Hand-over note after the visit

The customer supplies survey sets to mining companies. They fit their own gamma detectors and recorders into an aircraft and sell the whole set. Their users have no runway, so they need an electric fixed-wing drone that takes off and lands vertically. They want 120 a year.

What they ask for:
- Span 3.6 m, to suit their stands and covers.
- Payload 6 kg: dense, closed boxes that need no window. Changing one in the field must not upset the trim or mean taking the batteries out.
- Take-off mass with payload no more than 40 kg, the limit of their permit.
- 44.4 V supply, to suit their chargers. Batteries must pass UN 38.3.
- 30 minutes of survey flight at no more than 35 m/s, plus one vertical take-off and landing.
- A structure that takes 800 N of vertical thrust and 150 N of forward thrust.
- One failed battery must not bring it down, and a short at one motor must not stop the others. Ground crew need one switch that stops all propellers and leaves the flight electronics alive.
- 0 to 40 °C, light rain, short grass. Propeller tips stay at least 50 mm off the ground when it stands loaded.
- It travels in a long van: no piece over 2.8 m. Two people put it together with no more than one hand tool.

They aim to pay EUR 25,000 without payload.

We have our usual light-aircraft workshop: machining, sheet metal, woodwork, plastics, composites, printing and assembly. Outside suppliers do castings, forgings, mouldings, extrusions, laminates, electronics, finishing and standard parts.

## Design

**What 40 kg in the air asks for**

Hover needs 40 × 9.81 = 392 N. The 800 N structural load is twice that, so it covers hard climbs and control. In cruise I assume a lift-to-drag ratio of 10, so drag is about 39 N. With 6 kg of payload, the aircraft itself may weigh 34 kg. That limit governs most choices.

**Separate drives for lift and cruise**

A tail-sitter needs the fewest motors. But a 10 m/s wind on 1.22 m² of upright wing pushes with about 90 N, nearly a quarter of the weight, just as it lands. Tilting rotors save the cruise motor, but put a pivot, an actuator and a lock in the path of 200 N of thrust. I choose four fixed lift rotors and a pusher. Nothing tilts.

Each rotor hovers at 98 N. A 27 inch disc needs 98^1.5 / √(2 × 1.225 × 0.37) = 1.02 kW ideal, or about 1.46 kW at 70 % efficiency. A 20 inch disc needs 35 % more. At an estimated 4,100 rpm the torque is 3.4 N m. The 150 rpm/V motor gives 9.55 × 60 / 150 = 3.8 N m rated and 7.0 N m peak.

The pusher takes about 39 × 30 / 0.6 = 2.0 kW at 30 m/s. Its motor is rated for 57 A, or 2.5 kW.

**Two booms that also carry the tail**

A long fuselage would need separate arms for the rotors. Two booms, 664 mm to each side, carry rotors and tail together. The rotors stand at x = 623 and -854 mm from the leading edge. Their middle is at -115.5 mm, 30 % of the 380 mm chord, where the centre of gravity belongs. The discs clear the wing by 280 mm in front and 131 mm behind.

An inverted-V tail joins the boom ends. Two surfaces do the work of elevator and rudder; a level tail with two fins needs three.

**Carbon tubes take the bending**

Each boom has a 36 × 32 mm carbon tube. A front rotor at 200 N, 671 mm ahead of the boom's front fastening, gives 134 N m, or 78 MPa on 1,721 mm³. The fastening's cross hole lies in the neutral axis. The wing's main tube is 42 × 36 mm. One boom's 400 N, 578 mm outside the root fitting, gives 231 N m and 69 MPa on 3,347 mm³.

The wing splits at 685 mm, 21 mm outside the booms' centre lines. The rotor loads therefore stay in the one-piece centre wing, and the outer panels carry only air loads.

**Skins that suit the price**

Moulded laminate would be lighter and stiffer. But there are 21 shells, and at two hours of lay-up each that is 42 hours an aircraft, about a tenth of the price at EUR 60 an hour. Injection tools over a metre long don't pay at 120 a year. So the shells are vacuum-formed ABS in hollow tools, which set the outside surface: 1 mm for wing and fins, 1.15 mm for booms, 1.5 mm for the pod. Forming asks for open halves with draft, so pod and booms split along their middle plane, and crown and keel fall away by 1.5°.

Thin sheet needs support. Spruce strips 2 mm wide lie in notched 3 mm plywood ribs. The pod has laser-cut plywood frames that slot into a 4 mm floor. Blocks where tubes, bolts and skins meet are printed in PA12, since each shape is needed only a few hundred times a year.

**Motor mounts and landing gear**

A plastic boom must not be clamped under a hot motor. A turned aluminium cup is glued and pinned on the boom tube, and four M4 screws join it to a turned motor plate, metal to metal. The screw heads pass through the shell. The motor draws its air from the boom.

The gear is two bows of 5 mm 7075 plate, laser-cut and bent. Standing, each leg carries 98 N at 283 mm from the bolts: about 75 MPa across the bolt holes. Touching down loads them harder: the sink rate has to be set, and the stress worked out from it, before release.

**Steering**

At 35 m/s the air pressure is 750 Pa. An aileron 0.83 m long and 45 mm deep, with a moment coefficient of 0.3, needs 750 × 0.83 × 0.045² × 0.3 = 0.4 N m. A standard servo gives 0.8 N m lasting and 2.5 N m at stall, through a 1:1 linkage. The surfaces are routed spruce on fabric hinge tape.

**Power that survives one fault**

One large pack would be simpler, but its failure ends the flight. Two 44.4 V, 20 Ah packs each have a fuse, sensor and contactor. Hover takes about 165 A; one pack can give 240 A. They are bought complete, so the maker does the UN 38.3 test.

Each motor has its own 100 A fuse and 10 mm² pair. The lift controllers lie in the booms under the rotors, with their fins open to the air. A switch in the pod's left wall opens both contactors; the flight electronics are fed ahead of them. But this switch lies between the rotor discs, so nobody can reach it safely while the lift rotors turn. A guarded switch on the crew's transmitter therefore does the same, through a relay beside the autopilot. The relay latches, and the receiver is set to send it no pulses when the link is lost. So a lost link neither stops the motors nor frees them again after a stop.

**Packs in front, payload underneath**

The packs slide back between plywood rails under the hatch, and a gate with two knobs shuts them in. The payload is strapped to a plate that goes in through the belly on four screws. Its middle is at x = -109 mm, so fitting 6 kg moves the balance by about 1 mm.

**Putting it together**

Pod frames go together first, then the shells close round them, and the fitted-out shelf slides in through the hatch. Ribs and blocks are threaded on the wing and boom tubes before the skins close.

In the field, the centre wing slides its two pins into the pod and takes two bolts. The tail halves are latched together first; then both booms slide onto the wing as one, and take a knob and a bolt each. These slides also mate the power plugs. The outer wings close with toggle latches; of the plugs at these joints, only those of the ailerons are mated by hand. The lift controllers come out from below. Changing a lift motor means unsoldering its three plugs, because the gap beside the boom tube passes only bare leads.

**Check against the brief**

- Span: met, 3.60 m.
- Take-off mass: to be weighed. I estimate 34 kg empty, so there is no margin. The pieces' masses must be added up before release, and any excess taken out.
- Payload: trim and access met. The space is small, about 150 × 118 × 125 mm between straps and shelf, so 6 kg must have 2.7 kg per litre. The customer must say whether their boxes fit.
- 44.4 V: met. UN 38.3: to be tested by the pack maker.
- 30 minutes: to be tested. Two minutes of hover and 30 of cruise take about 1.25 of 1.78 kWh.
- Survey speed: to be tested, planned at 30 m/s.
- 800 N and 150 N: not shown yet. The tubes see 78 and 69 MPa, but their maker must state what these lay-ups bear; two thirds of the wing tube's plies lie at 45°. The pusher's bracket and the firewall have to be worked out for 150 N. Printed blocks and glued joints are to be tested under load.
- One failed battery: steady hover is covered; control peaks on one pack are to be tested, also when it is nearly empty and hover takes more than 165 A. The lift motors' peaks add up to 440 A, which would blow its 250 A fuse, so the autopilot holds each working pack to 240 A, as read by the pack's own sensor. If one drops out under load, this limit must act before the other's protection trips, which is to be tested too.
- Short at one motor: to be tested. Each motor has its own fuse, but this must blow before the packs' protection trips. Losing a lift motor in hover still brings a four-rotor aircraft down. There is no mass left for spare motors, so everybody must stay outside a clear zone at take-off and landing; its radius still has to be worked out from the greatest height and speed in hover. The model doesn't give it, and no drone may fly before it is set.
- Stop switch: to be tested. The guarded switch on the transmitter cuts all five drives from outside the rotor discs and leaves the flight electronics alive. Full packs give 12 × 4.2 = 50.4 V, and the relay's contacts are rated for 60 V. The switch in the wall serves only while the rotors stand still. The drone must not be released before the radio stop and the current limit have passed their tests.
- Heat, cold, rain and short grass: to be tested. The boom keels have drains. The pack maker must give capacity and current at 0 °C.
- Propeller clearance: met, 88 mm unloaded, of which the gear springs by an estimated 15 to 20 mm.
- Longest piece: met, a boom at 2.52 m with its front blade lengthwise.
- One tool: met for putting the aircraft together, a 4 mm key. The payload's screws take a 3 mm key, so with payload it is missed; M5 cap screws with locking patch, which take the 4 mm key, must replace them, with washers, since their heads hardly cover the plate's 7 mm holes. Whether two people can manage the joined booms is to be tried.
- 120 a year: open until the workshop hours for one aircraft are added up.
- Price: not costed. Formed skins, bought tubes and laser-cut plywood serve it.

Two weak spots remain. All five motors at peak draw 550 A, or 275 A a pack, which is above the lasting rating and the 250 A fuse, so the packs depend on the current limit, which allows 480 A for both. And the ABS-skinned centre wing twists: I expect a pitch vibration near 6 Hz, so the autopilot gets a notch filter there. Whether it then flies steadily is still to be tested. Before that, flutter has to be worked out up to 42 m/s, a fifth above the greatest survey speed; if it shows, the centre wing must be stiffened.

design.py (build123d, millimetres) builds the pieces and their assembly, and ends with product, the parts list, where each made piece names the folder of its shop programs. Its other words: bodies: what moves as one, the first standing still; joins: how the copies of a body hold; joints: a tree, each at 0 in the pose drawn; loops: pins that close a linkage; cables: drawn only; order: each copy with the way it comes from, and how far; show: about six seconds of the product at work; yearly: how many are made in a year; spec: the ratings, loads, sizes and flows of such a product; drives: what moves each axis; tools: tool points with their payload; balances: it walks, flies, swims or balances. Part 1 of 6:

FILE: design.py
"""Twin-boom VTOL drone of 3.6 m span: four lift rotors, a pusher, two ailerons and two ruddervators.

x points forward from the leading edge of the centre wing, y along the left wing, z up from the floor.
Handed pieces are drawn for the left side and mirrored for the right.
"""
import math
from bisect import bisect
from functools import cache
from itertools import accumulate

from build123d import *


SKIN = 1  # wing and fin skins
BOOM_WALL = 1.15
POD_WALL = 1.5
PRINT_WALL = 1.2
GLUE = 0.2  # bond line under a skin
BUTT = 0.19 / 2  # a formed shell stops so far short of each glued seam
PAST = 0.3  # and its tool runs so far past it
FIT = 0.15  # bond line round a tube or a rib, and play round a pin in a printed bore
SEAT_GAP = 0.3  # between the wing and the shells that it lies in
PLY, FRAME, THICK_PLY, HEAVY_PLY = 3, 4, 6, 9
CLEAR = {2.2: 2.5, 2.9: 3.2, 3: 3.4, 4: 4.5, 5: 5.5, 6: 6.6}  # clearance holes
TEE_NUTS = {3: (4.5, 11, 4, 0.8), 5: (10, 17, 6.5, 1.2), 6: (9, 19, 7.7, 1.3)}  # height, flange, barrel, sheet
NUT_M6, FLANGE_NUT, BOLT_HEAD = (6, 10, 5.2), (14.2, 1.1, 6), 4  # ISO 4032: thread, flats, height; DIN 6923: flange, its edge, height; ISO 4017
LOCK_NUTS = {3: (5.5, 2.4, 4), 4: (7, 3.2, 5)}  # ISO 10511: flats, their height, overall
FLANGE_HEAD = (11.8, 0.9)  # ISO 7380-2 M5: the flange under the button
PILOT = {2.2: 1.7, 2.9: 2.3}  # for screws that cut their own thread
LEAD_IN = 0.6  # chamfer on what is pushed together
SLOT_PLAY = 0.2  # round a plywood tab
BOOM_STRIP, POD_STRIP, STRIP_ROOM = (14, 0.6), (24, 0.6), 1.4  # wide, thick: the formed halves lap on them; the room that frames leave

# Airfoils: (place along the chord, height in per cent of it); each side runs straight from its last point but one
WING_TOP = ((0, 0), (0.0125, 2.7), (0.05, 5.6), (0.1, 7.8), (0.2, 10.1), (0.35, 11.1), (0.5, 10.4), (0.6, 9.25), (0.7, 7.4), (1, 0.38))
WING_BELLY = ((0, 0), (0.0125, -1.7), (0.05, -3), (0.1, -3.6), (0.18, -3.8), (0.3, -3.5), (1, -0.38))
FIN_TOP = ((0, 0), (0.0125, 2.2), (0.05, 4.3), (0.1, 5.8), (0.16, 6.7), (0.23, 7.05), (0.32, 6.76), (1, 0.38))
FIN_BELLY = tuple((u, -z) for u, z in FIN_TOP)
WING_FOIL, FIN_FOIL = (WING_TOP, WING_BELLY), (FIN_TOP, FIN_BELLY)

# Wing
WING_Z = 438
CHORD, TIP_CHORD = 380, 268
SEAM_Y, SEAM_GAP = 685, 0.9  # where the outer panels come off
PANEL, SWEEP, DIHEDRAL = 1028, 66, 1
# Upturned tip: distance out, leading and trailing edge as (x, z), share of the airfoil's thickness
TIP = ((0, -SWEEP, 0, -SWEEP - TIP_CHORD, 0, 1), (22, -68, 0, -332, 0.5, 0.97), (42, -76, 1, -331, 3, 0.85), (57, -92, 2, -332, 7, 0.66),
       (69, -120, 3, -334, 14, 0.45), (77, -175, 8, -336, 21, 0.34), (83, -255, 18, -338, 27, 0.45), (87, -320, 28, -339, 31, 1))
MAIN_TUBE, REAR_TUBE = (-105, 14, 42, 36), (-262, 10, 18, 16)  # x, z, outside, bore; the main tube also takes the booms' torque
MAIN_JOINER, REAR_JOINER = (35.8, 33, 250, 200), (15.8, 13, 45, 15)  # outside, bore, length in and out of the seam
JOINER_FLOAT = 1.5  # the rear joiner's slot leaves it so much to each side
OUTER_SPAR = (-136.5, 10, 22, 20)  # x and z at the tip, outside, bore; its root is glued into the main joiner
SLEEVE_RING, SLEEVE_RAIL, SLEEVE_COLLAR, SLEEVE_PEG = 25, 6, 3, (13, 4)  # peg: radius that it stands at, diameter
CENTRE_RIBS = (235, 375, 515)
OUTER_RIBS = {"Joiner end rib": MAIN_JOINER[3] + SLEEVE_COLLAR + GLUE + PLY / 2, "Aileron rib": 314, "Servo rib": 470, "Middle rib": 650,
              "Outer rib": 840}
RIB_END = 0.8  # of the chord
# Spruce stringers under both skins, at these shares of the chord: strips so narrow don't buckle in the sun or under load
STRINGER, FIN_STRINGER, NOTCH_PLAY = (2, 8), (2, 6), 0.2  # wide, deep
STRIP_DEPTH = SKIN + GLUE / 2  # under the outside of the skin
CENTRE_STRINGERS = (0.13, 0.23, 0.32, 0.405, 0.49, 0.57, 0.65, 0.735, 0.83)
POD_STRINGERS = (0.32, 0.735)  # on the underside, inside the pod
OUTER_STRINGERS = (0.11, 0.21, 0.305, 0.39, 0.475, 0.56, 0.645, 0.735)
FIN_STRINGERS = (0.12, 0.24, 0.36, 0.49, 0.615)
SHORT_STRINGER = 149  # between the root blocks, and inboard of the ailerons
NOSE_ROD, FIN_NOSE_ROD, TRAILING_STRIP = 12, 8, (4, 7.5)  # both skins are glued to them; the strip: width, height at its rear
WIRE_WAY, LEAD_WAY = (-201, 17, 24), (-202, 12, 12)  # x, z, diameter of the cable holes in the ribs
ROOT_BLOCK_Y, ROOT_BLOCK_W, END_BLOCK_W, ROOT_RIB_W = 86, 22, 36, 16
BLOCK_RIM, ROOT_BLOCK_RIM, BLOCK_END = 2.5, 3, 0.945
WING_BOLT, BOOM_BOLT = (36, 6, 11.5), (75, 12, 15)  # ahead of the trailing edge, length of the sleeve, hole in the upper skin
BOLT_SLEEVE, BOLT_WASHER = (10, 6.4), (18, 6.4, 1.6)  # outside, bore, thickness; the washer is ISO 7093
WING_PIN = (8, 40, 14)  # diameter, length, length that stands out
WING_LATCH_X = (-72, -333)
SEAM_PLUG, SEAM_PLUG_AT, SEAM_PLUG_ROOM = (18, 8, 12), (-238, 12), 2  # long, high, deep; x, z
SPIGOT = 12

# Control surfaces
AILERON_HINGE, AILERON_FROM, AILERON_HORN = 0.855, 200, 385  # share of the chord; distances from the seam
AILERON_RANGE, RUDDER_RANGE = [-28, 22], [-25, 25]
RUDDER_HINGE = 0.82
HINGE_GAP, END_GAP = 0.7, 2
AILERON_SLOT, RUDDER_SLOT = 12, 7  # the lower skin ends so far ahead of the hinge
AILERON_WEB, RUDDER_WEB = AILERON_SLOT + 2.6, RUDDER_SLOT + 1  # and the web so far
TAPE_W, TAPE_T = 16, 0.25
HORN_T, HORN_NOTCH, ARM, ROD = 4, 28, 30, 85
HORN_PIN = (-6, -math.sqrt(ARM**2 - 6**2))
ROD_END, BALL_W = 21, 6  # M3 rod end: eye to the end of the shank, width of the ball
SERVO = (40.4, 20, 26.7, 10)  # standard servo: case length and width, depth below and above the ears
SERVO_AXIS, SERVO_EARS, SERVO_HOLES, SERVO_SPLINE = 10.1, (54.5, 2.5), (49.5, 10), 16.4
SERVO_LID, SERVO_LID_AT, SERVO_LID_SCREWS = (80, 72, SKIN + GLUE), (SERVO_AXIS, -19), (70, 62)
SERVO_FRAME, SERVO_WINDOW, SCREW_BOSS, LID_RIB = (92, 84, 4.5), (60, 52), 8.5, (1.6, 49, 7)

# Tail: an inverted V with a flat top
FIN_X, FIN_CHORD = -1278, 276
TAIL_Z, KNEE_Y, FIN_SLOPE, KNEE_R, ROOT_R = 746, 113, 30.5, 60, 45
FIN_FROM, FIN_LENGTH = 32, 577  # the straight fin, along its slope from the knee
FIN_SPAR = (-55, 0, 16, 14)
FIN_RIBS = (190, 390)
FIN_WAY = (-114, 0, 10)
TAIL_PINS, TAIL_PIN_Z = ((-55, 16, 13, 150), (-170, 6, 0, 80)), -3  # x, outside, bore, length
# A beam in each knee joins the front pin to the fin's spar, and a second web runs behind the rear pin
KNEE_FLANGE, KNEE_WEBS, KNEE_SLEEVE, KNEE_POSTS = (30, 30), (3, 1.5), 2, (32, 43)  # flanges: wide, clear between them; posts: long
FIN_SPAR_IN, POWDER_HOLES, POWDER_HOLE = 36, (-22, -195), 8  # the spar runs so far into the knee

# Hulls as rows: x, half width, keel, crown, height of the widest line, fullness above and below (2 is an ellipse)
HULL_DRAFT = 1.5  # crown and keel fall away from the seam of the two halves
BOOM_Y = 664
BOOM_KEEL, BOOM_MID = 343, 378  # both run straight from the fin to the front motor
BOOM = ((-1552, 2.5, 383, 398, 390, 2, 2), (-1544, 5, 374, 399, 387, 2.2, 2.2), (-1515, 10, 363, 399, 384, 2.4, 2.4),
        (-1450, 16.5, 353, 399, 381, 2.6, 2.6), (-1350, 21.5, 345, 399, 379, 2.8, 2.8),
        *((x, half, BOOM_KEEL, crown, BOOM_MID, full, 2.8) for x, half, crown, full in (
            (-1235, 22.5, 402, 2.8), (-850, 24.5, 408, 2.8), (-720, 25, 411, 2.8), (-600, 25, 413, 2.8), (-500, 25, 418, 3.2), (-430, 25, 426, 4.5),
            (-380, 25, 438, 7), (-320, 25, 446, 9), (-180, 25, 448, 10), (-80, 25, 473, 12), (-45, 25, 474, 12), (-20, 25, 466, 11), (0, 25, 453, 8),
            (22, 25, 437, 5), (55, 25, 423, 3.5), (110, 25, 415, 2.9), (180, 25, 412, 2.8), (540, 25, 410, 2.8), (615, 25, 410, 2.8))),
        (634, 24.5, 344, 409, 378, 2.7, 2.7), (648, 20.5, 350, 403, 377, 2.5, 2.4), (657, 12, 361, 392, 376, 2.2, 2.1), (660, 3, 372, 380, 376, 2, 2))
BOOM_JOINT_X, BOOM_CUFF_X = -350, -45
FOOT_X, FOOT_SEAT, FOOT_LIP, FOOT_END = -1235, (391, 10, -1256), 8, -1490  # the fin's foot: its bulkhead; height, corner, nose of its seat; its lip: deep, end
BOOM_TUBE, BOOM_TUBE_X = (380, 36, 32), (-1345, 642)  # z, outside, bore: the largest that the cables can pass; ends
CROSS_PIN, FOOT_PIN, FOOT_SLEEVE, FOOT_BULKHEAD = (3, 45), (3, 40), (36, 1.2), 4  # pins: diameter, length; sleeve: length, wall
FOOT_GLUE = 0.45  # bond line round the foot's lip, where the formed wall is thickest
FRONT_FORMER, TAIL_FORMER = 190, -1040
TOP_WAY, KEEL_WAY = (403, 12, 5), (359.5, 20)  # for cables: z, width, height over the tube; roof and width under it
JOINT_SCREWS, JOINT_PAD = ((-372, 402), (-372, 368), (-465, 380)), 8  # x, z; the pad under the upper one
JOINT_BLOCK, JOINT_POCKET, JOINT_RING = (-377, -294), (-367, -316), (-470, -460)
NUT_BAR, NUT_BAR_DEPTH, NUT_BAR_FLOAT = (12, 46, 5), 7, 1.2  # the boom bolt's nut floats in its slot
KNOB, KNOB_HEAD, KNOB_COLLAR = (-48, BOOM_TUBE[0]), (24, 7), (12, 7)  # x, z; diameters and heights
KNOB_SLEEVE, KNOB_THREAD, KNOB_PLAY = (10, 6.2, 38), 14, 0.4  # across the boom's tube: outside, bore, length; tapped so far; in the fork
FORK, FORK_T, FORK_R, FORK_TOP, FORK_SCREWS = (24, 10), 3, 3, 423, 16  # long, depth under the knob; its screws lie so far apart
FORK_BOSS, FORK_POST, FORK_POCKET, FORK_NUT_Z = 28, (-50, 56), (48, 26, 9), -8  # in the wing: wide; x, long; long, high, z
SADDLE_L, SADDLE_WAY, BOOM_SLIDE = 12, (18, 407), 48  # the cables' way over the tube: wide, roof; a boom slides so far onto the wing
ROTOR_X = (623, -854)
PAD_Z, PAD_R = 414, 42
# The boom swells into a bowl under each motor: (height over the rim, radius). The dome over the rim is formed with it, and trimmed off
PAD_BOWL = ((-62, 0), (-59, 10), (-53, 18), (-44, 26), (-34, 33), (-25, 38), (-17, 41), (-10, PAD_R), (2, PAD_R), (6, 40), (9, 33), (10, 22), (11, 0))
PAD_BLEND = ((-90, 6), (-50, 12), (-20, 22), (5, 28), (22, 18), (38, 6), (90, 6))  # width of the blend, by the angle from the boom's axis to the pad
PAD_ZONE = 60  # it has run out so far from the motor
PAD_SCREW_Z, PAD_SCREWS, PAD_SCREW_WAY = -7, (45, 135, 225, 315), 8.2  # the heads pass through the shell
POST_FOOT, POST_TOE, POST_WALL, POST_FLOOR = (32, 21, 55), (46, 18.5), 2, 27  # foot: depth where it begins, radius, end; its taper
POST_VENTS, POST_VENT, DRAIN = (55, 90, 125, 235, 270, 305), (25, 10), (11, 4)  # angles; depth, diameter; in the keel: y, diameter
PLATE_FLANGE, PLATE_FLOOR, PLATE_SKIRT = 3, 4, (73.9, 64, 11)  # skirt: outside, bore, depth
PLATE_SLOT = (25, 5, 22)  # radius, width and angle to each side of the four vents
GROMMET_FROM, GROMMET, CROWN_R = 68, (26, 20, 15), 36  # outside, hole, bore; it bends to the crown
# A lift controller lies inside the boom under each rotor's disc, behind a flush cover in the keel that leaves its fins open
ESC, ESC_FROM, ESC_SCREWS = (100, 32, 10), 240, (84, 27)  # the case; from the rotor's axis
ESC_FINS, ESC_CORNER = (7, 1.5, 7, 3.6, 36), 16  # number, thickness, height, pitch, radius over their tips; the outer two are so much shorter
CRADLE, CRADLE_T = (40, 15, 6), 1.5  # wide, high, thickness of its two formers; under the tube
ESC_WINDOW, ESC_COVER = (38, 50, 350), (1.5, 0.25, 6.2, 1.2)  # room at the motor's end and at the feed's, roof; wall, gap, screw wells, their floor
BULLET, BULLET_PITCH = (7.5, 24, 6, 10), 8  # a motor's plug: diameter and length of sleeve and pin
FEED_PLUG, FEED_NOSE = (22, 26, 9), (10, 21, 7.4)  # a controller's supply and signal: long, wide, high
SOCKET_CRADLE = (6, 8, 376, 45)  # thickness of its rear and front bridge, their lower edge and width

POD = ((-400, 128, 220, 458, 385, 9, 5), (-220, 130, 215, 462, 372, 9, 4.5), (-100, 130, 214, 478, 356, 9, 3.9), (-61, 130, 214, 478, 352, 9, 3.7),
       (-20, 130, 214, 474, 350, 6, 3.6), (40, 130, 213, 467, 348, 3.4, 3.5), (130, 130, 212, 463, 346, 2.6, 3.5),
       (300, 130, 211, 463, 338, 2.4, 3.4),
       (450, 127, 210, 463, 321, 2.4, 3.3), (580, 117, 208, 460, 306, 2.4, 3.2), (690, 99, 206, 437, 293, 2.4, 3.1), (770, 76, 208, 399, 284, 2.4, 3),
       (830, 46, 223, 352, 276, 2.3, 2.6), (860, 20, 247, 307, 272, 2.1, 2.2), (868, 5, 265, 275, 270, 2, 2))
POD_END, POD_CUFF_X = -378, -61
HATCH_CORNER, HATCH_SLOPE, HATCH_RAKE, HATCH_GAP = (232, 350), 6.5, 41, 0.5
HATCH_LATCH_X = 288
SILL_W, SILL_X = 20, (16, 520, 600)  # along the hatch seam: start, nose plate, end
HOOK_X, HOOK_SLIDE, PEG_X, PEG_D = 546, 11, 170, 6
GEAR_X, GEAR_Z, GEAR_T, GEAR_R = (295, -275), 232, 5, 36
GEAR_FLAT, GEAR_ROOT, GEAR_TOE, GEAR_SWEEP, TOE_SWEEP = 101, 100, 32, 122, 12  # half the flat middle, widths, how far ankle and toe trail
GEAR_BENDS, GEAR_TOE_L, GEAR_TOE_R, GEAR_BREAK = (43, 17), 28, 4, 0.3  # the cut edges are brushed off by so much
TOE_GRIP, TOE_RUBBER, SOLE_L = 4, 1, 22  # a rubber sole on the edge of each toe
GEAR_BOLTS, GEAR_NOTCH = (56, 120), GEAR_ROOT + 4
FLOOR_Z, FLOOR_W, BAY_W, GEAR_PLATE_W = GEAR_Z + HEAVY_PLY, 184, 169.4, 192  # the frames stand in notches of the floor
FLOOR_TAIL, FLOOR_NOSE, FLOOR_TONGUE = 120, 130, (690, 50)  # widths of its ends; the tongue's tip and width
FLOOR_WINDOWS = ((-275, 70, 84, [0]), (54, 70, 130, [0]), (205, 56, 48, [-40, 40]), (295, 70, 84, [0]), (525, 120, 44, [-34, 34]))  # x, long, wide, y
SHELF_Z, SHELF_W, SHELF_FRONT, SHELF_TONGUE = 371, 200, (250, 220), (320, 116)  # its front steps: x and width
BEARER_Y, BEARER_SCREW, BEARER_SLOT = 86, (178, 102), (19, 13)  # inner edge; x and y of the screw; room for a tee nut of the shelf
FRAME_X = {"bolt": GEAR_X[1] - GEAR_NOTCH / 2 - FRAME, "rear": GEAR_X[1] + GEAR_NOTCH / 2, "wing": 1, "arch": 108,
           "panel": GEAR_X[0] - GEAR_NOTCH / 2 - FRAME, "gear": GEAR_X[0] + GEAR_NOTCH / 2, "nose": 600}  # rear faces
# Two packs lie side by side at the rear of the hatch, where they bring the centre of gravity between the rotors. They slide back between two rails
# against a padded stop, and a gate with two knobs shuts them in and holds them down by their grips
BATTERY, BATTERY_GAP, BATTERY_GRIP, BATTERY_LEADS = (240, 80, 110), 1, (56, 36, 20, 68), 98  # grip: wide, high, deep, height; the leads' height
PACK_END, PACK_PAD, PACK_PAD_AT, STOP_PAD = 170, (80, 12, 16), (215, 52), (6, 150, 30)  # the packs' rear face; foam over and behind them
PACK_PAD_SLANT = (20, 2)  # a pad's front end: its angle, and how far over the pack it begins
RAIL, RAIL_PLAY, RAIL_TABS, RAIL_TAB = (690, 52), 1, (-270, 60, 180, 295), 30  # long, high; x and length of the tabs
RAIL_WINDOWS, RAIL_WINDOW, STOP_TABS = (-270, -162, -56, 58, 176, 295), (80, 26), 45  # x; long, high; y of the stop's tabs
GATE, GATE_WALL, GATE_FOOT, GATE_KNOB = (54, 150), 3, 6, (34, 40, 16)  # long, wide; thickness of wall and foot; knobs: x, y, length
GATE_LIP, GATE_LIP_PLAY = (12, 36, 5), 0.5  # one in each pack's grip: long, wide, thick
GATE_PEG, GATE_PLATE = (12, 6), (30, 112)  # x, diameter; the doubler under the floor
# The payload lies at the centre of gravity, so the trim is the same with it and without. It comes in from below, on a plate of its own
PAYLOAD_X, PAYLOAD_NOTCH, PAYLOAD_PLATE, PAYLOAD_BOLTS = -109, 204, (202, 164), (176, 126)
PAYLOAD_OPENING, PAYLOAD_WINDOW, PAYLOAD_SLOTS = ((188, 102), (152, 150)), (120, 84), ((90, 124), (27, 6))  # in the floor; in the plate; for straps
PITOT, PITOT_STATIC, PITOT_BARB = (270, 4, 62, 145), (24, 0.8), (2.6, 8)  # z, diameter, length that stands out, whole length; static holes; barbs
AIR_SENSOR, AIR_SENSOR_X = (40, 28, 14), 665
GNSS_X, STUB_X, WHIP_X, WHIP_Y, AERIAL_HOLE = -8, 95, (183, 215), -60, 6.5
AERIAL_STEM, AERIAL_NUT = (6, 0.75, 8), POD_WALL + 0.2  # thread, pitch, length; the nut lies so far under the curved skin
CAP_EDGE = ((0, 0), (10, 0.6), (15, 3), (18, 8))  # rear cap: depth, and how far its sides and keel have rounded in
CAP_BOSS, CAP_WAY, VENT_Z, VENT = (128, 100, 25.5), 30, 277, (40, 32, 26)  # vent ring: flange, spigot, bore
STANDOFF, STANDOFF_FLANGE, STANDOFF_SPIGOT = (12, 26), (18, 2), 8  # diameter, length: they stand just proud of the cap

# Drives
MOTOR_D, LIFT_MOTOR_H, PUSHER_MOTOR_H, MOTOR_PCD, SHAFT = 82, 44, 66, 40, 10
LIFT_DRIVE, PUSHER_DRIVE = (150, 60, 110, 5700), (180, 57, 110, 7000)  # rpm a volt, rated and peak amperes, top rpm under load
LIFT_PCD, PUSHER_PCD = 20, 24
LIFT_HUB, CLAMP_PLATE = (36, 10), (30, 2.5)
# Blades: radius, chord, leading edge ahead of the blade's axis, thickness, angle
LIFT_BLADE = ((10, 28, 14, 8, 0), (32, 28, 14, 7, 8), (55, 38, 15, 6, 19), (85, 58, 17, 6, 20), (120, 62, 18, 5.5, 17), (180, 52, 17, 4.5, 12),
              (250, 39, 14, 3, 9), (310, 27, 11, 2, 7), (335, 19, 7, 1.5, 6), (343, 8, 0, 1, 6))
PUSHER_BLADE = ((12, 30, 15, 15, 0), (35, 28, 14, 14, 18), (65, 34, 16, 11, 32), (110, 44, 19, 8, 24), (160, 45, 19, 6, 17), (215, 37, 16, 4, 13),
                (260, 25, 11, 2.5, 11), (275, 17, 7, 2, 10), (280, 7, 1, 1.2, 10))
PROP_TURN = {"front right": -1, "rear right": 0, "front left": 2, "rear left": -5, "pusher": 6}
PUSHER_Z, PUSHER_HUB, PUSHER_BOSS, PUSHER_WASHER = 368, (36, 21), (42, 18), (36, 4)
BRACKET, BRACKET_T, BRACKET_R, BRACKET_FOOT = (93, 80, 76), 3, 3, 22  # long, wide, high
BRACKET_BOLTS, BRACKET_WINDOW = (106, 50), (46, -12, 24)  # window in each leg: place along it, height, diameter
BRACKET_VENT = 6  # wide
PUSHER_ESC, PUSHER_ESC_AT, PUSHER_ESC_SCREWS = (58, 74, 22), (46, 26), 36

# Power gear and avionics on the shelf. Each pack has a string of its own along one side;
# what has a card, plug or blade fuse lies under the hatch
STRING_Y, FOOT_T = 82, 2
BATTERY_PLUG, BATTERY_PLUG_X = (45, 44, 22), 250  # each half: long, wide, high; where they meet
# Four plugs are screwed under the wing with their noses forward; sliding the wing or a boom home mates them with the sockets in pod and booms
POWER_PLUG, POD_PLUG_Y, SOCKET_GAP = (42, 42, 18), 38, 0.5  # a socket passes so far under the wing
PLUG_BOSS, PLUG_SCREWS, PLUG_LEAD_IN = (20, 4), (-26, 9), 2  # the leads leave by the boss, which locates the plug; screws: x and y from it
PLUG_BLOCK, STAND, STAND_SCREWS = (47, 3.5, 8), (50, 2, 3), (-187, -121)  # long, thick, bosses' height; wide, wall, top; x
PLUG_EAR, PLUG_LATCH = (6, 4), (12, 1.5, 18, 0.6)  # screws: behind the socket, in from its sides; latch: wide, thick, long, barb
CONTACTOR = ((80, 36, 24), (-122, STRING_Y))
BUS_BAR, PLUS_X, RETURN_X, BUS_STEP = (15, 4), -282, -216, 6  # wide, thick; the return bar lies so high, the plus bar one thickness higher
PLUS_STUDS, RETURN_STUDS = (0, 20, 44, 90), (0, 32, 56, 74)  # y of pusher, front rotor, rear rotor and string
FUSE, CARRIER_SCREWS = (41, 12, 1, 30), ((-299, 32), (-234, 32))  # MIDI, SAE J2576: long, wide, thickness of its blades, pitch of its holes
BUS_COVER, COVER_WALL, COVER_SCREWS, COVER_LIP = ((-326, -203), 199, 33), 1.2, (-306, 44), 24  # ends, wide, high; its front is open so high
COVER_CLIPS, COVER_CLIP, LEAD_REST = (-240, -280, -320), (4, 13, 7.5), (2, 5, 9.5)  # x; long, wide, high; long, wide, from the return bar's middle
LOOM_CLIP = (12, 3)  # thickness at its foot and at its head
LOOM_CLIPS, LOOM_Y, LOOM_HEIGHT = (105, 20, -60, -150), 7, 31  # x; the looms lie to each side of the pusher's signal lead, so high over the shelf
MAIN_D, MOTOR_FEED_D, PHASE_D, LOOM_D, SIGNAL_D = 8.4, 5.4, 4, 4.5, 3.2  # 25 and 10 mm2 in thin-wall ETFE, a motor's own leads, nine cores, four
LUGS = {10: (11, 2, 6.8, 4.8, 9, 26), 25: (14, 2, 9, 7, 13, 34)}  # by mm2: palm wide and thick, barrel outside, bore and long, whole length
BOXES = {"Autopilot": ((85, 45, 24), (274, 0)), "Receiver": ((40, 22, 10), (290, -44)), "Telemetry radio": ((55, 35, 14), (62, 0)),
         "Stop relay": ((34, 20, 14), (290, 44))}
TWIN_BOXES = {"Current sensor": ((50, 36, 24), (145, STRING_Y)), "Avionics fuse": ((36, 12, 16), (200, 51)),
              "Autopilot regulator": ((40, 22, 12), (112, 46)), "Servo regulator": ((55, 35, 15), (44, 42))}
BOARD, BOARD_AT, BOARD_HOLES, BOARD_LIFT = (84, 64, 1.6), (180, 0), (76, 56), 6  # its y points forward
BOARD_PLUGS = {"left supply": (-35, 8), "right supply": (35, 8), "autopilot": (0, 11), "left": (-19, -24), "right": (19, -24), "pusher": (0, -24)}
SWITCH = (60, 385)  # the stop switch in the left wall: x, z
SENSOR_WAY, SWITCH_WAY = (104, 290, 8), (111, 385, 8)  # holes in the frames: y, z, diameter

# Mini toggle latch: x = 0 where the bail bears on the catch
LATCH_SEAM, LATCH_SCREWS, CATCH_SCREWS, LATCH_T = 3.5, ((-24, 0), (-14, 0)), ((6, -4), (6, 4)), 0.8
BAIL_W, BAIL_Z, PAD_DEPTH = 10.4, 3.4, 7
MIN_Z = (Align.CENTER, Align.CENTER, Align.MIN)
MAX_Z = (Align.CENTER, Align.CENTER, Align.MAX)


# ---------------------------------------------------------------- Curves and places

def tan(degrees):
    return math.tan(math.radians(degrees))


def blend(knots, values, s):
    """The value at s on a smooth curve through the given ones that never overshoots them."""
    last = len(knots) - 1
    k = min(max(bisect(knots, s) - 1, 0), last - 1)

    def rate(i):
        return (values[i + 1] - values[i]) / (knots[i + 1] - knots[i])

    def slope(i):
        if i in (0, last):
            return rate(min(i, last - 1))
        a, b = knots[i] - knots[i - 1], knots[i + 1] - knots[i]
        return 3 * (a + b) / ((a + 2 * b) / rate(i - 1) + (2 * a + b) / rate(i)) if rate(i - 1) * rate(i) > 0 else 0

    h = knots[k + 1] - knots[k]
    t = (s - knots[k]) / h
    return ((1 + 2 * t) * (1 - t) ** 2 * values[k] + t * (1 - t) ** 2 * h * slope(k)
            + t * t * (3 - 2 * t) * values[k + 1] + t * t * (t - 1) * h * slope(k + 1))


def solve(rising, low, high):
    """Where a rising function passes zero."""
    for _ in range(40):
        middle = (low + high) / 2
        low, high = (middle, high) if rising(middle) < 0 else (low, middle)
    return low


def spline(points, for_loft=True):
    """The sections of a loft share their knots."""
    return Edge.make_spline(list(points), parameters=list(range(len(points))) if for_loft else None)


def closed(points, *corners, for_loft=True):
    """A smooth curve through the points, closed by straight lines over the corners."""
    rest = [points[-1], *corners, points[0]]
    return Wire([spline(points, for_loft), *(Edge.make_line(a, b) for a, b in zip(rest, rest[1:]))])


def place(origin, x_dir=None, z_dir=(0, 0, 1)):
    z_dir = Vector(z_dir).normalized()
    x_dir = Vector(x_dir or ((1, 0, 0) if abs(z_dir.X) < 0.9 else (0, 1, 0)))
    return Plane(origin, x_dir - z_dir * x_dir.dot(z_dir), z_dir).location


def point(at, x=0, y=0, z=0):
    return (at * Pos(x, y, z)).position


def way(at, x=0, y=0, z=0):
    return point(at, x, y, z) - at.position


def mirrored(at):
    """The same place on the other side of the aircraft."""
    return place(*(Vector(v.X, -v.Y, v.Z) for v in (at.position, way(at, x=1), way(at, z=1))))


def both(*places):
    """The right side's places, then the left side's."""
    return [*map(mirrored, places), *places]


def other_hand(shape):
    with BuildPart() as twin:
        add(shape.mirror(Plane.XZ))
    return twin.part


def grid(long, wide):
    return [(x * long / 2, y * wide / 2) for x in (-1, 1) for y in (-1, 1)]


def circle(diameter, first=45, count=4):
    return [(diameter / 2 * math.cos(a := math.radians(first + 360 * k / count)), diameter / 2 * math.sin(a)) for k in range(count)]


def drill(holes):
    """Cuts holes (place, diameter, depth) from the part in hand: each enters at its place and runs down its z."""
    for at, diameter, depth in holes:
        add(Solid.make_cylinder(diameter / 2, depth + 3, Plane(at * Pos(0, 0, -depth))), mode=Mode.SUBTRACT)


def between(x0, x1):
    return Solid.make_box(x1 - x0, 2000, 2000, Plane((x0, -1000, -1000)))


def across(face, half):
    """A side view (x, z), drawn right through along y."""
    return Solid.extrude(Plane.XZ.offset(-half) * face, (0, -2 * half, 0))


# ---------------------------------------------------------------- Airfoils

def foil_height(side, u):
    (u0, z0), (_, z1) = side[-2:]
    rate = (z1 - z0) / (1 - u0)
    if u >= u0:
        return (z0 + rate * (u - u0)) / 100
    table = (*side[:-1], (u0 + 0.01, z0 + rate * 0.01))
    return blend([math.sqrt(p[0]) for p in table], [p[1] for p in table], math.sqrt(u)) / 100


def flat_slope(side):
    return math.degrees(math.atan((side[-1][1] - side[-2][1]) / 100 / (1 - side[-2][0])))


def foil_point(side, chord, u, inset=0):
    """A point (x, z) of one side, or of the line that lies inset under it."""
    if u == 0:
        return Vector(-inset, 0)
    rate = (foil_height(side, u + 1e-5) - foil_height(side, u - 1e-5)) / 2e-5
    normal = Vector(rate, 1).normalized() * math.copysign(1, side[1][1])
    return Vector(-u * chord, foil_height(side, u) * chord) - normal * inset


def foil_points(side, chord, inset=0, end=1):
    """From the nose over the curved part, and last the end of the straight run, if it gets so far."""
    curved = min(end, side[-2][0])
    return [foil_point(side, chord, curved * (k / 14) ** 2, inset) for k in range(15)] + [foil_point(side, chord, end, inset)] * (end > curved)


def foil_face(foil, chord, inset=0, end=1):
    """A whole section in the XY plane, with its nose at the origin."""
    top, belly = (foil_points(side, chord, inset, end) for side in foil)
    return Face(closed(belly[-2:0:-1] + top[:-1], top[-1], belly[-1]))


def wing_station(y):
    """The outer panel's leading edge and chord, y out from the seam."""
    return -SWEEP * y / PANEL, CHORD + (TIP_CHORD - CHORD) * y / PANEL


def centre_station(y):
    return 0, CHORD


def fin_station(y):
    return 0, FIN_CHORD


def surface(side, station, u, y, inset=0):
    nose, chord = station(y)
    p = foil_point(side, chord, u, inset)
    return Vector(nose + p.X, y, p.Y)


def on_surface(side, station, x, y):
    """A place on a skin, its x along the span and its z outward."""
    def at(x, y):
        nose, chord = station(y)
        return surface(side, station, (nose - x) / chord, y)
    span, ahead = at(x, y + 1) - at(x, y - 1), at(x + 1, y) - at(x - 1, y)
    return place(at(x, y), span, ahead.cross(span) * math.copysign(1, side[1][1]))


def half_panel(side, station, y0, y1, inset=0):
    """What lies under one side, to just past the chord plane; inset, it is the room under the skin."""
    past, tapers, wires = -math.copysign(PAST + inset, side[1][1]), station(y0) != station(y1), []
    for y in (y0, ROOT_RIB_W + inset, y1) if tapers else (y0,):
        nose, chord = station(y)
        points = [Vector(nose + p.X, y, p.Y) for p in foil_points(side, chord, inset, 1 - inset / chord)]
        wires.append(closed(points[:-1], points[-1], Vector(points[-1].X, y, past), Vector(points[0].X, y, past), for_loft=tapers))
    return Solid.make_loft(wires, ruled=True) if tapers else Solid.extrude(Face(wires[0]), (0, y1 - y0, 0))


def skin(side, station, y0, y1):
    shell = half_panel(side, station, y0 + BUTT, y1 - BUTT) - half_panel(side, station, y0 - 1, y1 + 1, SKIN)
    return shell.split(Plane((0, 0, 0), z_dir=(0, 0, side[1][1])).offset(BUTT))


def rib_face(foil, station, y, inset=SKIN + GLUE, end=RIB_END):
    nose, chord = station(y)
    return Pos(nose, 0) * foil_face(foil, chord, inset, end)


def stringer(side, station, u, y):
    """The place of a stringer's middle, under the skin at this share of the chord: y along the span, z outward."""
    at, ahead = surface(side, station, u, y), surface(side, station, u - 0.001, y) - surface(side, station, u + 0.001, y)
    along, sign = surface(side, station, u, y + 1) - at, math.copysign(1, side[1][1])
    return place(at, along.cross(ahead.cross(along)), ahead.cross(along) * sign) * Pos(0, 0, -STRIP_DEPTH)


def stringer_notches(foil, station, y, shares, size=STRINGER):
    with BuildSketch() as notches:
        for side in foil:
            for u in shares:
                at = stringer(side, station, u, y)
                with Locations(Pos(at.position.X, at.position.Z) * Rot(0, 0, math.degrees(math.atan2(way(at, z=1).Z, way(at, z=1).X)))):
                    Rectangle(2 * size[1] + NOTCH_PLAY, size[0] + 2 * NOTCH_PLAY)
    return notches.sketch


def make_stringer(length, size=STRINGER):
    with BuildPart() as strip:
        Box(size[0], length, size[1], align=MAX_Z)
    return strip.part


def nose_rod(foil, station, y0, y1, diameter=NOSE_ROD):
    """The place of the rod behind the leading seam, from y0 on; it beds against both skins."""
    reach = diameter / 2 + SKIN + 0.9 * GLUE

    def bedded(y):
        nose, chord = station(y)
        top, belly = ([foil_point(side, chord, (k / 300) ** 2) for k in range(60)] for side in foil)

        def foremost(points, z):
            return min(p.X - math.sqrt(reach**2 - (p.Y - z) ** 2) for p in points if abs(p.Y - z) < reach)
        z = solve(lambda z: foremost(belly, z) - foremost(top, z), -3, 3)
        return Vector(nose + foremost(top, z), y, z)
    return place(bedded(y0), z_dir=bedded(y1) - bedded(y0))


def trailing_strip(station, y0, y1):
    """The place of the strip that fills the wedge between the skins: on the lower one, at its rear edge."""
    def share(y):
        return solve(lambda u: TRAILING_STRIP[1] - (surface(WING_TOP, station, u, y, STRIP_DEPTH)
                                                    - surface(WING_BELLY, station, u, y, STRIP_DEPTH)).Z, 0.8, 1)
    a, b = (surface(WING_BELLY, station, share(y), y, STRIP_DEPTH) for y in (y0, y1))
    up = -way(stringer(WING_BELLY, station, 0.9, y0), z=1)
    return place((a + b) / 2, (b - a).cross(up), up)


def trailing_section():
    wide, high = TRAILING_STRIP
    return [(0, 0), (wide, 0), (wide, round(high + wide * tan(flat_slope(WING_BELLY) - flat_slope(WING_TOP)), 1)), (0, high)]


def make_trailing_strip(length):
    with BuildPart() as strip:
        with BuildSketch(Plane.XZ):
            Polygon(*trailing_section(), align=None)
        extrude(amount=length / 2, both=True)
    return strip.part


def wing_seat(cuff_x):
    """Side view of what the wing takes out of a shell: its section, and all above it behind the cuff."""
    cuff = solve(lambda u: cuff_x - foil_point(WING_TOP, CHORD, u, -SEAT_GAP).X, 0.01, 0.5)
    top, belly = foil_points(WING_TOP, CHORD, -SEAT_GAP, cuff), foil_points(WING_BELLY, CHORD, -SEAT_GAP, 1.3)
    return Pos(0, WING_Z) * Face(closed(belly[-2:0:-1] + top, Vector(cuff_x, 80), Vector(belly[-1].X, 80), belly[-1]))


# ---------------------------------------------------------------- Hulls

@cache
def hull_knots(rows):
    return (0, *accumulate(math.hypot(b[0] - a[0], 3 * max(abs(v - u) for u, v in zip(a[1:4], b[1:4]))) for a, b in zip(rows, rows[1:])))


@cache
def hull_row(rows, s):
    return tuple(blend(hull_knots(rows), column, s) for column in zip(*rows))


@cache
def hull_station(rows, x):
    return solve(lambda s: hull_row(rows, s)[0] - x, 0, hull_knots(rows)[-1])


@cache
def bowl_outline():
    """The pad's bowl as seen from the boom's axis: angles from the level, and distances."""
    heights, radii = zip(*PAD_BOWL)
    levels = [heights[0] + (heights[-1] - heights[0]) * (1 - math.cos(math.pi * k / 80)) / 2 for k in range(81)]
    outline = [(blend(heights, radii, z), PAD_Z + z - BOOM_TUBE[0]) for z in levels]
    return [math.degrees(math.atan2(z, r)) for r, z in outline], [math.hypot(r, z) for r, z in outline]


def swollen(p, pad):
    """A point of the plain boom, moved out onto the bowl at x = pad or onto the blend between the two."""
    middle = Vector(pad, 0, BOOM_TUBE[0])
    ray = p - middle
    angle = math.degrees(math.atan2(ray.Z, math.hypot(ray.X, ray.Y)))
    bowl, width = blend(*bowl_outline(), angle), blend(*zip(*PAD_BLEND), angle)
    return middle + ray.normalized() * (max(bowl, ray.length) + width / 6 * max(1 - abs(bowl - ray.length) / width, 0) ** 3)


def hull_point(rows, s, t, pad=None):
    """The left side of a hull: s along it, t from -1 at the keel over 0 at the widest line to 1 at the crown."""
    x, half, keel, crown, mid, above, below = hull_row(rows, s)
    v, n = 2 * abs(t) - 1, above if t > 0 else below
    angle = math.pi / 4 * (1 + 0.6 * v + 0.4 * v**3)
    c, h = math.cos(angle), math.sin(angle)
    r = (abs(c) ** n + h**n) ** (-1 / n)
    y, height = half * r * c, (crown if t > 0 else keel) - mid
    p = Vector(x, y, mid + (height - math.copysign(tan(HULL_DRAFT), height) * y) * r * h)
    return swollen(p, pad) if pad and abs(x - pad) < PAD_ZONE else p


def hull_normal(rows, s, t, pad=None):
    around = hull_point(rows, s, t + 1e-4, pad) - hull_point(rows, s, t - 1e-4, pad)
    return around.cross(hull_point(rows, s + 0.1, t, pad) - hull_point(rows, s - 0.1, t, pad)).normalized()


def hull_side(rows, s, inset=0, flat=False, top=1, pad=None):
    """Points from keel to crown, inset under the surface; flat keeps them in one plane."""
    points = []
    for k in range(33):
        t = -1 + (top + 1) * k / 32
        p, n = hull_point(rows, s, t, pad), hull_normal(rows, s, t, pad)
        p -= (Vector(0, n.Y, n.Z) / (1 - n.X**2) if flat else n) * inset
        points.append(Vector(p.X, p.Y * (abs(t) < 1), p.Z))
    return points


@cache
def hull(rows, x0, x1, inset=0, whole=False, edge=-PAST):
    """A hull from x0 to x1: the whole of it, or what lies left of y = edge."""
    s0, s1 = hull_station(rows, x0), hull_station(rows, x1)
    count, wires = min(max(round((s1 - s0) / 16), 6), 90), []
    for k in range(count + 1):
        side = hull_side(rows, s0 + (s1 - s0) * k / count, inset)
        if k in (0, count):
            side = [Vector(side[16].X, p.Y, p.Z) for p in side]
        if whole:
            wires.append(Wire([spline(side), spline([Vector(p.X, -p.Y, p.Z) for p in side[::-1]])]))
        else:
            wires.append(closed([Vector(side[0].X, edge, side[0].Z), *side[1:-1], Vector(side[-1].X, edge, side[-1].Z)]))
    return Solid.make_loft(wires)


@cache
def padded_hull(rows, x0, x1, pad, inset, edge):
    """What lies left of y = edge of a hull that swells into a motor pad; its sections close up toward the pad and the tips."""
    s0, s1 = hull_station(rows, x0), hull_station(rows, x1)
    run, sections = [s0], []
    while run[-1] < s1:
        x, ahead = (hull_row(rows, run[-1] + ds)[0] for ds in (0, 0.1))
        tip = min(run[-1], abs(hull_knots(rows)[-1] - run[-1]))
        run.append(run[-1] + min(max(3 + (abs(x - pad) - PAD_ZONE) / 5, 3) * math.sqrt(0.1 / (ahead - x)), 3 + tip / 8, 18))
    for s in run:
        side = hull_side(rows, s0 + (s - s0) * (s1 - s0) / (run[-1] - s0), inset, pad=pad)
        if s in (run[0], run[-1]):
            lean = (side[-1].X - side[0].X) / (side[-1].Z - side[0].Z)
            side = [Vector(side[0].X + lean * (p.Z - side[0].Z), p.Y, p.Z) for p in side]
        sections.append(Wire([spline([Vector(side[0].X, edge, side[0].Z), *side[1:-1], Vector(side[-1].X, edge, side[-1].Z)])]))
    flank = Shell.make_loft(sections if sections[0].length > sections[-1].length else sections[::-1]).face()  # from the open end to the tip
    *ends, keel, crown = flank.edges().sort_by(SortBy.LENGTH)
    chords = [Edge.make_line(end @ 0, end @ 1) for end in ends]
    return Solid(Shell([flank, Face(Wire([keel, *chords, crown])), *(Face(Wire(pair)) for pair in zip(ends, chords))])).fix()


def hull_face(rows, x, inset):
    """A cross-section as (y, z) in the XY plane."""
    side = [Vector(p.Y, p.Z) for p in hull_side(rows, hull_station(rows, x), inset, flat=True)]
    return Face(Wire([spline(side), spline([Vector(-p.X, p.Y) for p in side[::-1]])]))


def on_hull(rows, x, z=None, y=None, crown=False):
    """A place on the left side, found by its height, or by its y on the belly or crown: x forward, z outward."""
    s = hull_station(rows, x)
    if z is not None:
        t = solve(lambda t: hull_point(rows, s, t).Z - z, -1, 1)
    else:
        t = solve(lambda t: hull_point(rows, s, t).Y - y, -1, 0) if not crown else solve(lambda t: y - hull_point(rows, s, t).Y, 0, 1)
    normal = hull_normal(rows, s, t)
    return place(hull_point(rows, s, t), (1, 0, 0), (normal.X, normal.Y * (y != 0), normal.Z))


def seam_strip(rows, wall, size, side, x0, x1):
    """A strip that is glued half into one shell, along the crown (1) or keel (-1); it lines up the other, which laps on it"""
    (wide, thick), count, wires = size, max(round((x1 - x0) / 15), 4), []
    for k in range(count + 1):
        s = hull_station(rows, x0 + (x1 - x0) * k / count)
        edge, arcs = solve(lambda t: wide / 2 - hull_point(rows, s, side * t).Y, 0, 1), []
        for inset in (wall + GLUE / 2, wall + GLUE / 2 + thick):
            rim, middle = (hull_point(rows, s, t) - Vector(0, (n := hull_normal(rows, s, t)).Y, n.Z) * (inset / (1 - n.X**2))
                           for t in (side * edge, side))
            arcs.append((rim, Vector(rim.X, 0, middle.Z), Vector(rim.X, -rim.Y, rim.Z)))
        outer, inner = arcs
        wires.append(Wire([Edge.make_three_point_arc(*outer), Edge.make_line(outer[2], inner[2]), Edge.make_three_point_arc(*inner[::-1]),
                           Edge.make_line(inner[0], outer[0])]))
    return Solid.make_loft(wires)


def strip_flat(rows, wall, side, x):
    """Cross-section of what a frame gives up to the strip along the crown (1) or keel (-1)."""
    with BuildSketch() as flat:
        with Locations((0, hull_point(rows, hull_station(rows, x), side).Z + side * (10 - wall - STRIP_ROOM))):
            Rectangle(200, 20)
    return flat.sketch


# ---------------------------------------------------------------- Where the main parts stand (left side)

CENTRE = Pos(0, 0, WING_Z)
OUTER = Pos(0, SEAM_Y + SEAM_GAP, WING_Z) * Rot(DIHEDRAL, 0, 0)
BELLY_SLOPE = flat_slope(WING_BELLY)
BELLY = Pos(surface(WING_BELLY, centre_station, 1, 0)) * Rot(0, BELLY_SLOPE, 0)  # the wing's flat underside, from its trailing edge
UNDER = CENTRE * BELLY
FIN = Pos(FIN_X, KNEE_Y, TAIL_Z) * Rot(-FIN_SLOPE, 0, 0) * Pos(0, FIN_FROM, 0)
KNEE = Pos(FIN_X, 0, TAIL_Z)
AXLE = Pos(0, BOOM_Y, 0)  # the boom's middle plane
SEAM = Pos(HATCH_CORNER[0], 0, HATCH_CORNER[1]) * Rot(0, HATCH_SLOPE, 0)  # the hatch's rim
PADS = (Pos(ROTOR_X[0], 0, PAD_Z), Pos(ROTOR_X[1], 0, PAD_Z) * Rot(0, 0, 180))  # their -x points to the wing
FORK_AT, FORK_NUTS = Pos(KNOB[0], BOOM_Y, FORK_TOP), Pos(KNOB[0], BOOM_Y, WING_Z + FORK_NUT_Z)
FORK_HOLES = [(0, s * FORK_SCREWS / 2) for s in (-1, 1)]
BRACKET_AT = Pos(POD_END - STANDOFF[1], 0, PUSHER_Z) * Rot(0, 0, 180)
PUSHER = place(point(BRACKET_AT, BRACKET[0]), (0, 0, -1), (-1, 0, 0))
SHELF_TOP = SHELF_Z + FRAME
PLUG_SEAT = BELLY * Pos((CHORD + WIRE_WAY[0]) / math.cos(math.radians(BELLY_SLOPE)), 0)  # under the wing's cable way
MATING = CENTRE * PLUG_SEAT * Pos(POWER_PLUG[0] / 2, 0, -POWER_PLUG[2] - SOCKET_GAP) * Rot(0, 0, 180)  # under the faces of plug and socket


def hinge_line(foil, station, u, y):
    """A hinge on the upper skin: y along it, x forward in the skin."""
    at, along = surface(foil[0], station, u, y), surface(foil[0], station, u, y + 1) - surface(foil[0], station, u, y)
    normal = (at - surface(foil[0], station, 1, y)).cross(along)
    return place(at, along.cross(normal), normal)

def servo_seat(foil, station, hinge, y):
    """On the lower skin under the servo's output, square to the hinge, so that arm, rod and horn make a parallelogram."""
    a, b, c = (point(hinge.inverse(), *surface(foil[1], station, u, y + dy)) for u, dy in ((1, 0), (0.5, 0), (1, 1)))
    normal = (b - a).cross(c - a)
    up, depth = Vector(normal.X, 0, normal.Z).normalized(), a.dot(normal) / math.hypot(normal.X, normal.Z)
    ahead = Vector(up.Z, 0, -up.X)
    return hinge * place(up * depth + ahead * math.sqrt(ROD**2 - (depth + SERVO_LID[2] + SERVO[1] / 2) ** 2), ahead, up)


RUDDER_HORN = FIN_LENGTH / 2 - SERVO_LID_AT[1]
AILERON_AXIS, RUDDER_AXIS = hinge_line(WING_FOIL, wing_station, AILERON_HINGE, AILERON_HORN), hinge_line(FIN_FOIL, fin_station, RUDDER_HINGE,
        RUDDER_HORN)
AILERON_SEAT, RUDDER_SEAT = servo_seat(WING_FOIL, wing_station, AILERON_AXIS, AILERON_HORN), servo_seat(FIN_FOIL, fin_station, RUDDER_AXIS,
        RUDDER_HORN)
AILERON_SPAN = (AILERON_FROM - AILERON_HORN, PANEL - AILERON_HORN - END_GAP - 1)
RUDDER_SPAN = (END_GAP - RUDDER_HORN, FIN_LENGTH - RUDDER_HORN - END_GAP)
SERVO_IN_SEAT = place((0, HORN_T / 2 - SERVO_SPLINE, SERVO_LID[2] + SERVO[1] / 2), (-1, 0, 0), (0, 1, 0))
SERVO_EAR_HOLES = [(SERVO_AXIS - SERVO[0] / 2 + x, y) for x, y in grid(*SERVO_HOLES)]

WING_LATCHES = [on_surface(WING_TOP, centre_station, x, SEAM_Y + LATCH_SEAM) for x in WING_LATCH_X]
WING_CATCHES = [on_surface(WING_TOP, wing_station, x, point(OUTER.inverse() * CENTRE * latch, z=BAIL_Z).Y)
                for x, latch in zip(WING_LATCH_X, WING_LATCHES)]
TAIL_LATCHES = [on_surface(FIN_TOP, fin_station, x, -LATCH_SEAM) * Rot(0, 0, 180) for x, *_ in TAIL_PINS]
HATCH_LATCH = on_hull(POD, HATCH_LATCH_X, z=HATCH_CORNER[1] - (HATCH_LATCH_X - HATCH_CORNER[0]) * tan(HATCH_SLOPE) - 4) * Rot(0, 0,
        -90 + HATCH_SLOPE) * Pos(4 + LATCH_SEAM, 0, 0)


def latch_holes(places, screws, diameter, depth=10):
    return [(at * Pos(x, y), diameter, depth) for at in places for x, y in screws]


def plan(at):
    """A place as it is seen from above."""
    ahead = way(at, x=1)
    return Pos(at.position.X, at.position.Y) * Rot(0, 0, math.degrees(math.atan2(ahead.Y, ahead.X)))


# ---------------------------------------------------------------- Centre wing

def wing_bolts(ys, bolt):
    """Where the sleeves end and the washers lie."""
    return [BELLY * Pos(bolt[0], y, bolt[1]) for y in ys]


WING_BOLTS, BOOM_BOLTS = wing_bolts((-ROOT_BLOCK_Y, ROOT_BLOCK_Y), WING_BOLT), wing_bolts((-BOOM_Y, BOOM_Y), BOOM_BOLT)
WING_PINS = [Pos(WING_PIN[2], y, 0) * Rot(0, 90 + BELLY_SLOPE, 0) for y in (-ROOT_BLOCK_Y, ROOT_BLOCK_Y)]  # at their tips
CENTRE_TOP_HOLES = [*((at * Pos(0, 0, 13), bolt[2], 13) for bolt, places in ((WING_BOLT, WING_BOLTS), (BOOM_BOLT, BOOM_BOLTS)) for at in places),
                    *latch_holes(both(*WING_LATCHES), LATCH_SCREWS, CLEAR[2.2], 3), *((at, WING_PIN[0] + 2, WING_PIN[2] + 6) for at in WING_PINS)]
PLUG_YS = (-POD_PLUG_Y, POD_PLUG_Y, -BOOM_Y, BOOM_Y)


def plug_screw_places(ys):
    """On the wing's underside, with z outward."""
    return [PLUG_SEAT * Pos(PLUG_SCREWS[0], y + s * PLUG_SCREWS[1]) * Rot(180, 0, 0) for y in ys for s in (-1, 1)]


def plug_holes(ys):
    """For the plugs' bosses and screws, in the block behind the skin."""
    return [*((PLUG_SEAT * Pos(0, y) * Rot(180, 0, 0), PLUG_BOSS[0] + 2 * FIT, 10) for y in ys),
            *((at, PILOT[2.9], 10) for at in plug_screw_places(ys))]


CENTRE_BELLY_HOLES = [*((BELLY * Pos(bolt[0], s * y) * Rot(180, 0, 0), BOLT_SLEEVE[0] + 0.5, 3)
                        for bolt, y in ((WING_BOLT, ROOT_BLOCK_Y), (BOOM_BOLT, BOOM_Y)) for s in (-1, 1)),
                      *((at, CLEAR[2.9], 3) for at in plug_screw_places(PLUG_YS))]
BAY_FROM = ROOT_BLOCK_Y + ROOT_BLOCK_W / 2 + 0.5  # stringers, nose rods and trailing strips run from the root blocks to the end blocks
BAY_L = SEAM_Y - END_BLOCK_W - 0.5 - BAY_FROM


def pin_notches():
    with BuildSketch() as notches:
        with Locations((0, -ROOT_BLOCK_Y), (0, ROOT_BLOCK_Y)):
            RectangleRounded(9, WING_PIN[0] + 2, 2.1)
    return notches.sketch


def centre_windows():
    """Windows in the underside for the bosses of plugs and boom forks"""
    with BuildSketch() as windows:
        add(pin_notches())
        with Locations(*[(WIRE_WAY[0], y) for y in PLUG_YS]):
            Circle(PLUG_BOSS[0] / 2 + 0.75)
        with Locations((KNOB[0], -BOOM_Y), (KNOB[0], BOOM_Y)):
            RectangleRounded(FORK[0] + 2, FORK_BOSS + 1.5, 3)
    return windows.sketch


def make_centre_top_skin():
    with BuildPart() as top:
        add(skin(WING_TOP, centre_station, -SEAM_Y, SEAM_Y))
        drill(CENTRE_TOP_HOLES)
    return top.part


def make_centre_belly_skin():
    with BuildPart() as belly:
        add(skin(WING_BELLY, centre_station, -SEAM_Y, SEAM_Y))
        extrude(centre_windows(), amount=30, both=True, mode=Mode.SUBTRACT)
        drill(CENTRE_BELLY_HOLES)
    return belly.part


def blunt(face, room=1):
    """Leaves room behind the leading edge, for a bead of glue or for the nose rod."""
    return face.split(Plane.YZ.offset(face.bounding_box().max.X - room), Keep.BOTTOM)


def rib(face, notches, holes, rod=NOSE_ROD):
    """A plywood rib with notches for the stringers and round holes (x, z, diameter)"""
    with BuildPart() as plate:
        with BuildSketch(Plane.XZ):
            add(blunt(face, rod + 1))
            add(notches, mode=Mode.SUBTRACT)
            for x, z, diameter in holes:
                with Locations((x, z)):
                    Circle(diameter / 2, mode=Mode.SUBTRACT)
        extrude(amount=PLY / 2, both=True)
    return plate.part


def seat_for(tube):
    return tube[0], tube[1], tube[2] + 2 * FIT


def make_centre_rib():
    return rib(rib_face(WING_FOIL, centre_station, 0, SKIN + FIT), stringer_notches(WING_FOIL, centre_station, 0, CENTRE_STRINGERS),
               [seat_for(MAIN_TUBE), seat_for(REAR_TUBE), WIRE_WAY, (-67, 12, 22), (-146, 14, 22), (-170, 14, 16), (-232, 13, 16)])


def hardpoint(station, y, tubes, posts, rim=BLOCK_RIM):
    """Section of a printed block: a rim under the skins, rings round the tubes, and solid posts (x, width) for fastenings"""
    with BuildSketch() as section:
        add(blunt(rib_face(WING_FOIL, station, y, end=BLOCK_END)))
        add(rib_face(WING_FOIL, station, y, SKIN + GLUE + rim, 0.83), mode=Mode.SUBTRACT)
        with BuildSketch() as filling:
            for x, z, diameter in tubes:
                with Locations((x, z)):
                    Circle(diameter / 2 + BLOCK_RIM)
                    Rectangle(2 * BLOCK_RIM, 100)
            for x, width in posts:
                with Locations((x, 0)):
                    Rectangle(width, 100)
            add(rib_face(WING_FOIL, station, y, SKIN + GLUE + 1.5, 0.9), mode=Mode.INTERSECT)
        for x, z, diameter in tubes:
            with Locations((x, z)):
                Circle(diameter / 2, mode=Mode.SUBTRACT)
    return section.sketch


def block_web(station, y, tubes):
    """Carries the shear between a block's pins, bolts and tubes"""
    with BuildSketch() as web:
        add(rib_face(WING_FOIL, station, y, SKIN + GLUE + 1.5, 0.9))
        for x, z, diameter in tubes:
            with Locations((x, z)):
                Circle(diameter / 2, mode=Mode.SUBTRACT)
    return web.sketch


CENTRE_SEATS = [seat_for(MAIN_TUBE), seat_for(REAR_TUBE)]


def bolt_hole(at):
    """The washer lies on sleeve and block alike, captive under the skin; so the bolt clamps metal, and the washer carries the wing."""
    return [(at, BOLT_SLEEVE[0] + 2 * FIT, 30), (at * Pos(0, 0, 20), BOLT_WASHER[0] + 2 * FIT, 20)]


def make_root_block():
    """An I-beam from the pod's pin to its bolt, round both spar tubes. The stringers stop at it, so that its flanges run through unbroken."""
    with BuildPart() as block:
        with BuildSketch(Plane.XZ):
            add(hardpoint(centre_station, 0, CENTRE_SEATS, [(-14, 30)], ROOT_BLOCK_RIM))
        extrude(amount=ROOT_BLOCK_W / 2, both=True)
        with BuildSketch(Plane.XZ):
            add(block_web(centre_station, 0, [*CENTRE_SEATS, WIRE_WAY]))
        extrude(amount=BLOCK_RIM / 2, both=True)
        drill([*bolt_hole(*wing_bolts([0], WING_BOLT)), (Pos(0, -ROOT_BLOCK_Y) * WING_PINS[1], WING_PIN[0] + 2 * FIT, WING_PIN[1])])
    return block.part


def make_plug_block():
    """Lies on the lower skin between the root blocks, and holds the pod's two plugs"""
    long, thick, boss = PLUG_BLOCK
    with BuildPart() as block:
        with BuildSketch(Plane(PLUG_SEAT * Pos(PLUG_BOSS[0] / 2 + 4 - long / 2, 0, SKIN + GLUE / 2))):
            Rectangle(long, 2 * (ROOT_BLOCK_Y - FIT) - ROOT_BLOCK_W)
            RectangleRounded(long - 24, 2 * POD_PLUG_Y - PLUG_BOSS[0] - 14, 6, mode=Mode.SUBTRACT)
        extrude(amount=thick)
        with Locations(*[at * Pos(0, 0, -SKIN - GLUE / 2) for at in plug_screw_places(PLUG_YS[:2])]):
            Cylinder(4, boss, align=MAX_Z)
        drill(plug_holes(PLUG_YS[:2]))
    return block.part


@cache
def make_end_block_left():
    """Closes the centre wing over the boom: fork and bolt for the boom, latch screws, the aileron's socket, and the boom's plug."""
    with BuildPart() as block:
        with BuildSketch(Plane.XZ.offset(-SEAM_Y)):
            add(hardpoint(centre_station, 0, CENTRE_SEATS, [FORK_POST, (SEAM_PLUG_AT[0] + 2, SEAM_PLUG[0] + 10), (BOOM_BOLT[0] - CHORD, 24)]))
        extrude(amount=END_BLOCK_W)
        with BuildSketch(Plane.XZ.offset(-SEAM_Y)):
            add(block_web(centre_station, 0, CENTRE_SEATS))
        extrude(amount=BLOCK_RIM)
        with BuildSketch(Plane(CENTRE.inverse() * FORK_AT)):
            RectangleRounded(FORK[0], FORK_BOSS, 3)
        extrude(amount=6)
        with BuildSketch(Plane(CENTRE.inverse() * FORK_NUTS)):
            with Locations(*FORK_HOLES):
                RegularPolygon(LOCK_NUTS[4][0] / 2 + FIT, 6, major_radius=False)
        extrude(amount=8, mode=Mode.SUBTRACT)
        drill([(CENTRE.inverse() * FORK_NUTS * Pos(*at), CLEAR[4], 10) for at in FORK_HOLES])
        with BuildSketch(Plane.XZ.offset(-SEAM_Y)):
            with Locations((FORK_POST[0] - 1, FORK_POCKET[2])):
                SlotOverall(*FORK_POCKET[:2], rotation=-8)
            with Locations(SEAM_PLUG_AT):
                Rectangle(SEAM_PLUG[0] + 2 * FIT, SEAM_PLUG[1] + 2 * FIT)
        extrude(amount=END_BLOCK_W, mode=Mode.SUBTRACT)
        drill([*bolt_hole(BOOM_BOLTS[1]), *plug_holes([BOOM_Y]), *latch_holes(WING_LATCHES, LATCH_SCREWS, PILOT[2.2])])
    return block.part


def make_end_block_right():
    return other_hand(make_end_block_left())


# ---------------------------------------------------------------- Outer wings

def joiner_at(tube, y):
    """A joiner runs level, so it sinks in the panel, which has dihedral."""
    return tube[0], tube[1] - (y + SEAM_GAP) * tan(DIHEDRAL)


SLEEVE_MIDDLE = Vector(MAIN_TUBE[0], MAIN_JOINER[3] / 2, joiner_at(MAIN_TUBE, MAIN_JOINER[3] / 2)[1])  # the spar crosses the joiner's axis here
SPAR_WAY = (Vector(OUTER_SPAR[0], PANEL, OUTER_SPAR[1]) - SLEEVE_MIDDLE).normalized()
JOINER_WAY = way(OUTER.inverse(), y=1)
SLEEVE = place(SLEEVE_MIDDLE, JOINER_WAY - SPAR_WAY, JOINER_WAY) * Pos(0, 0, -MAIN_JOINER[3] / 2)
SPAR_L = PANEL - 2
OUTER_FROM, OUTER_L = ROOT_RIB_W + 1, PANEL - SPIGOT - ROOT_RIB_W - 2  # stringers and nose rod
SERVO_GAP = (318, 409)  # the servo's frame takes the place of three lower stringers here
SERVO_STRINGERS = OUTER_STRINGERS[4:7]


def spar_at(y):
    p = SLEEVE_MIDDLE + SPAR_WAY * ((y - SLEEVE_MIDDLE.Y) / SPAR_WAY.Y)
    return p.X, p.Z, *OUTER_SPAR[2:]
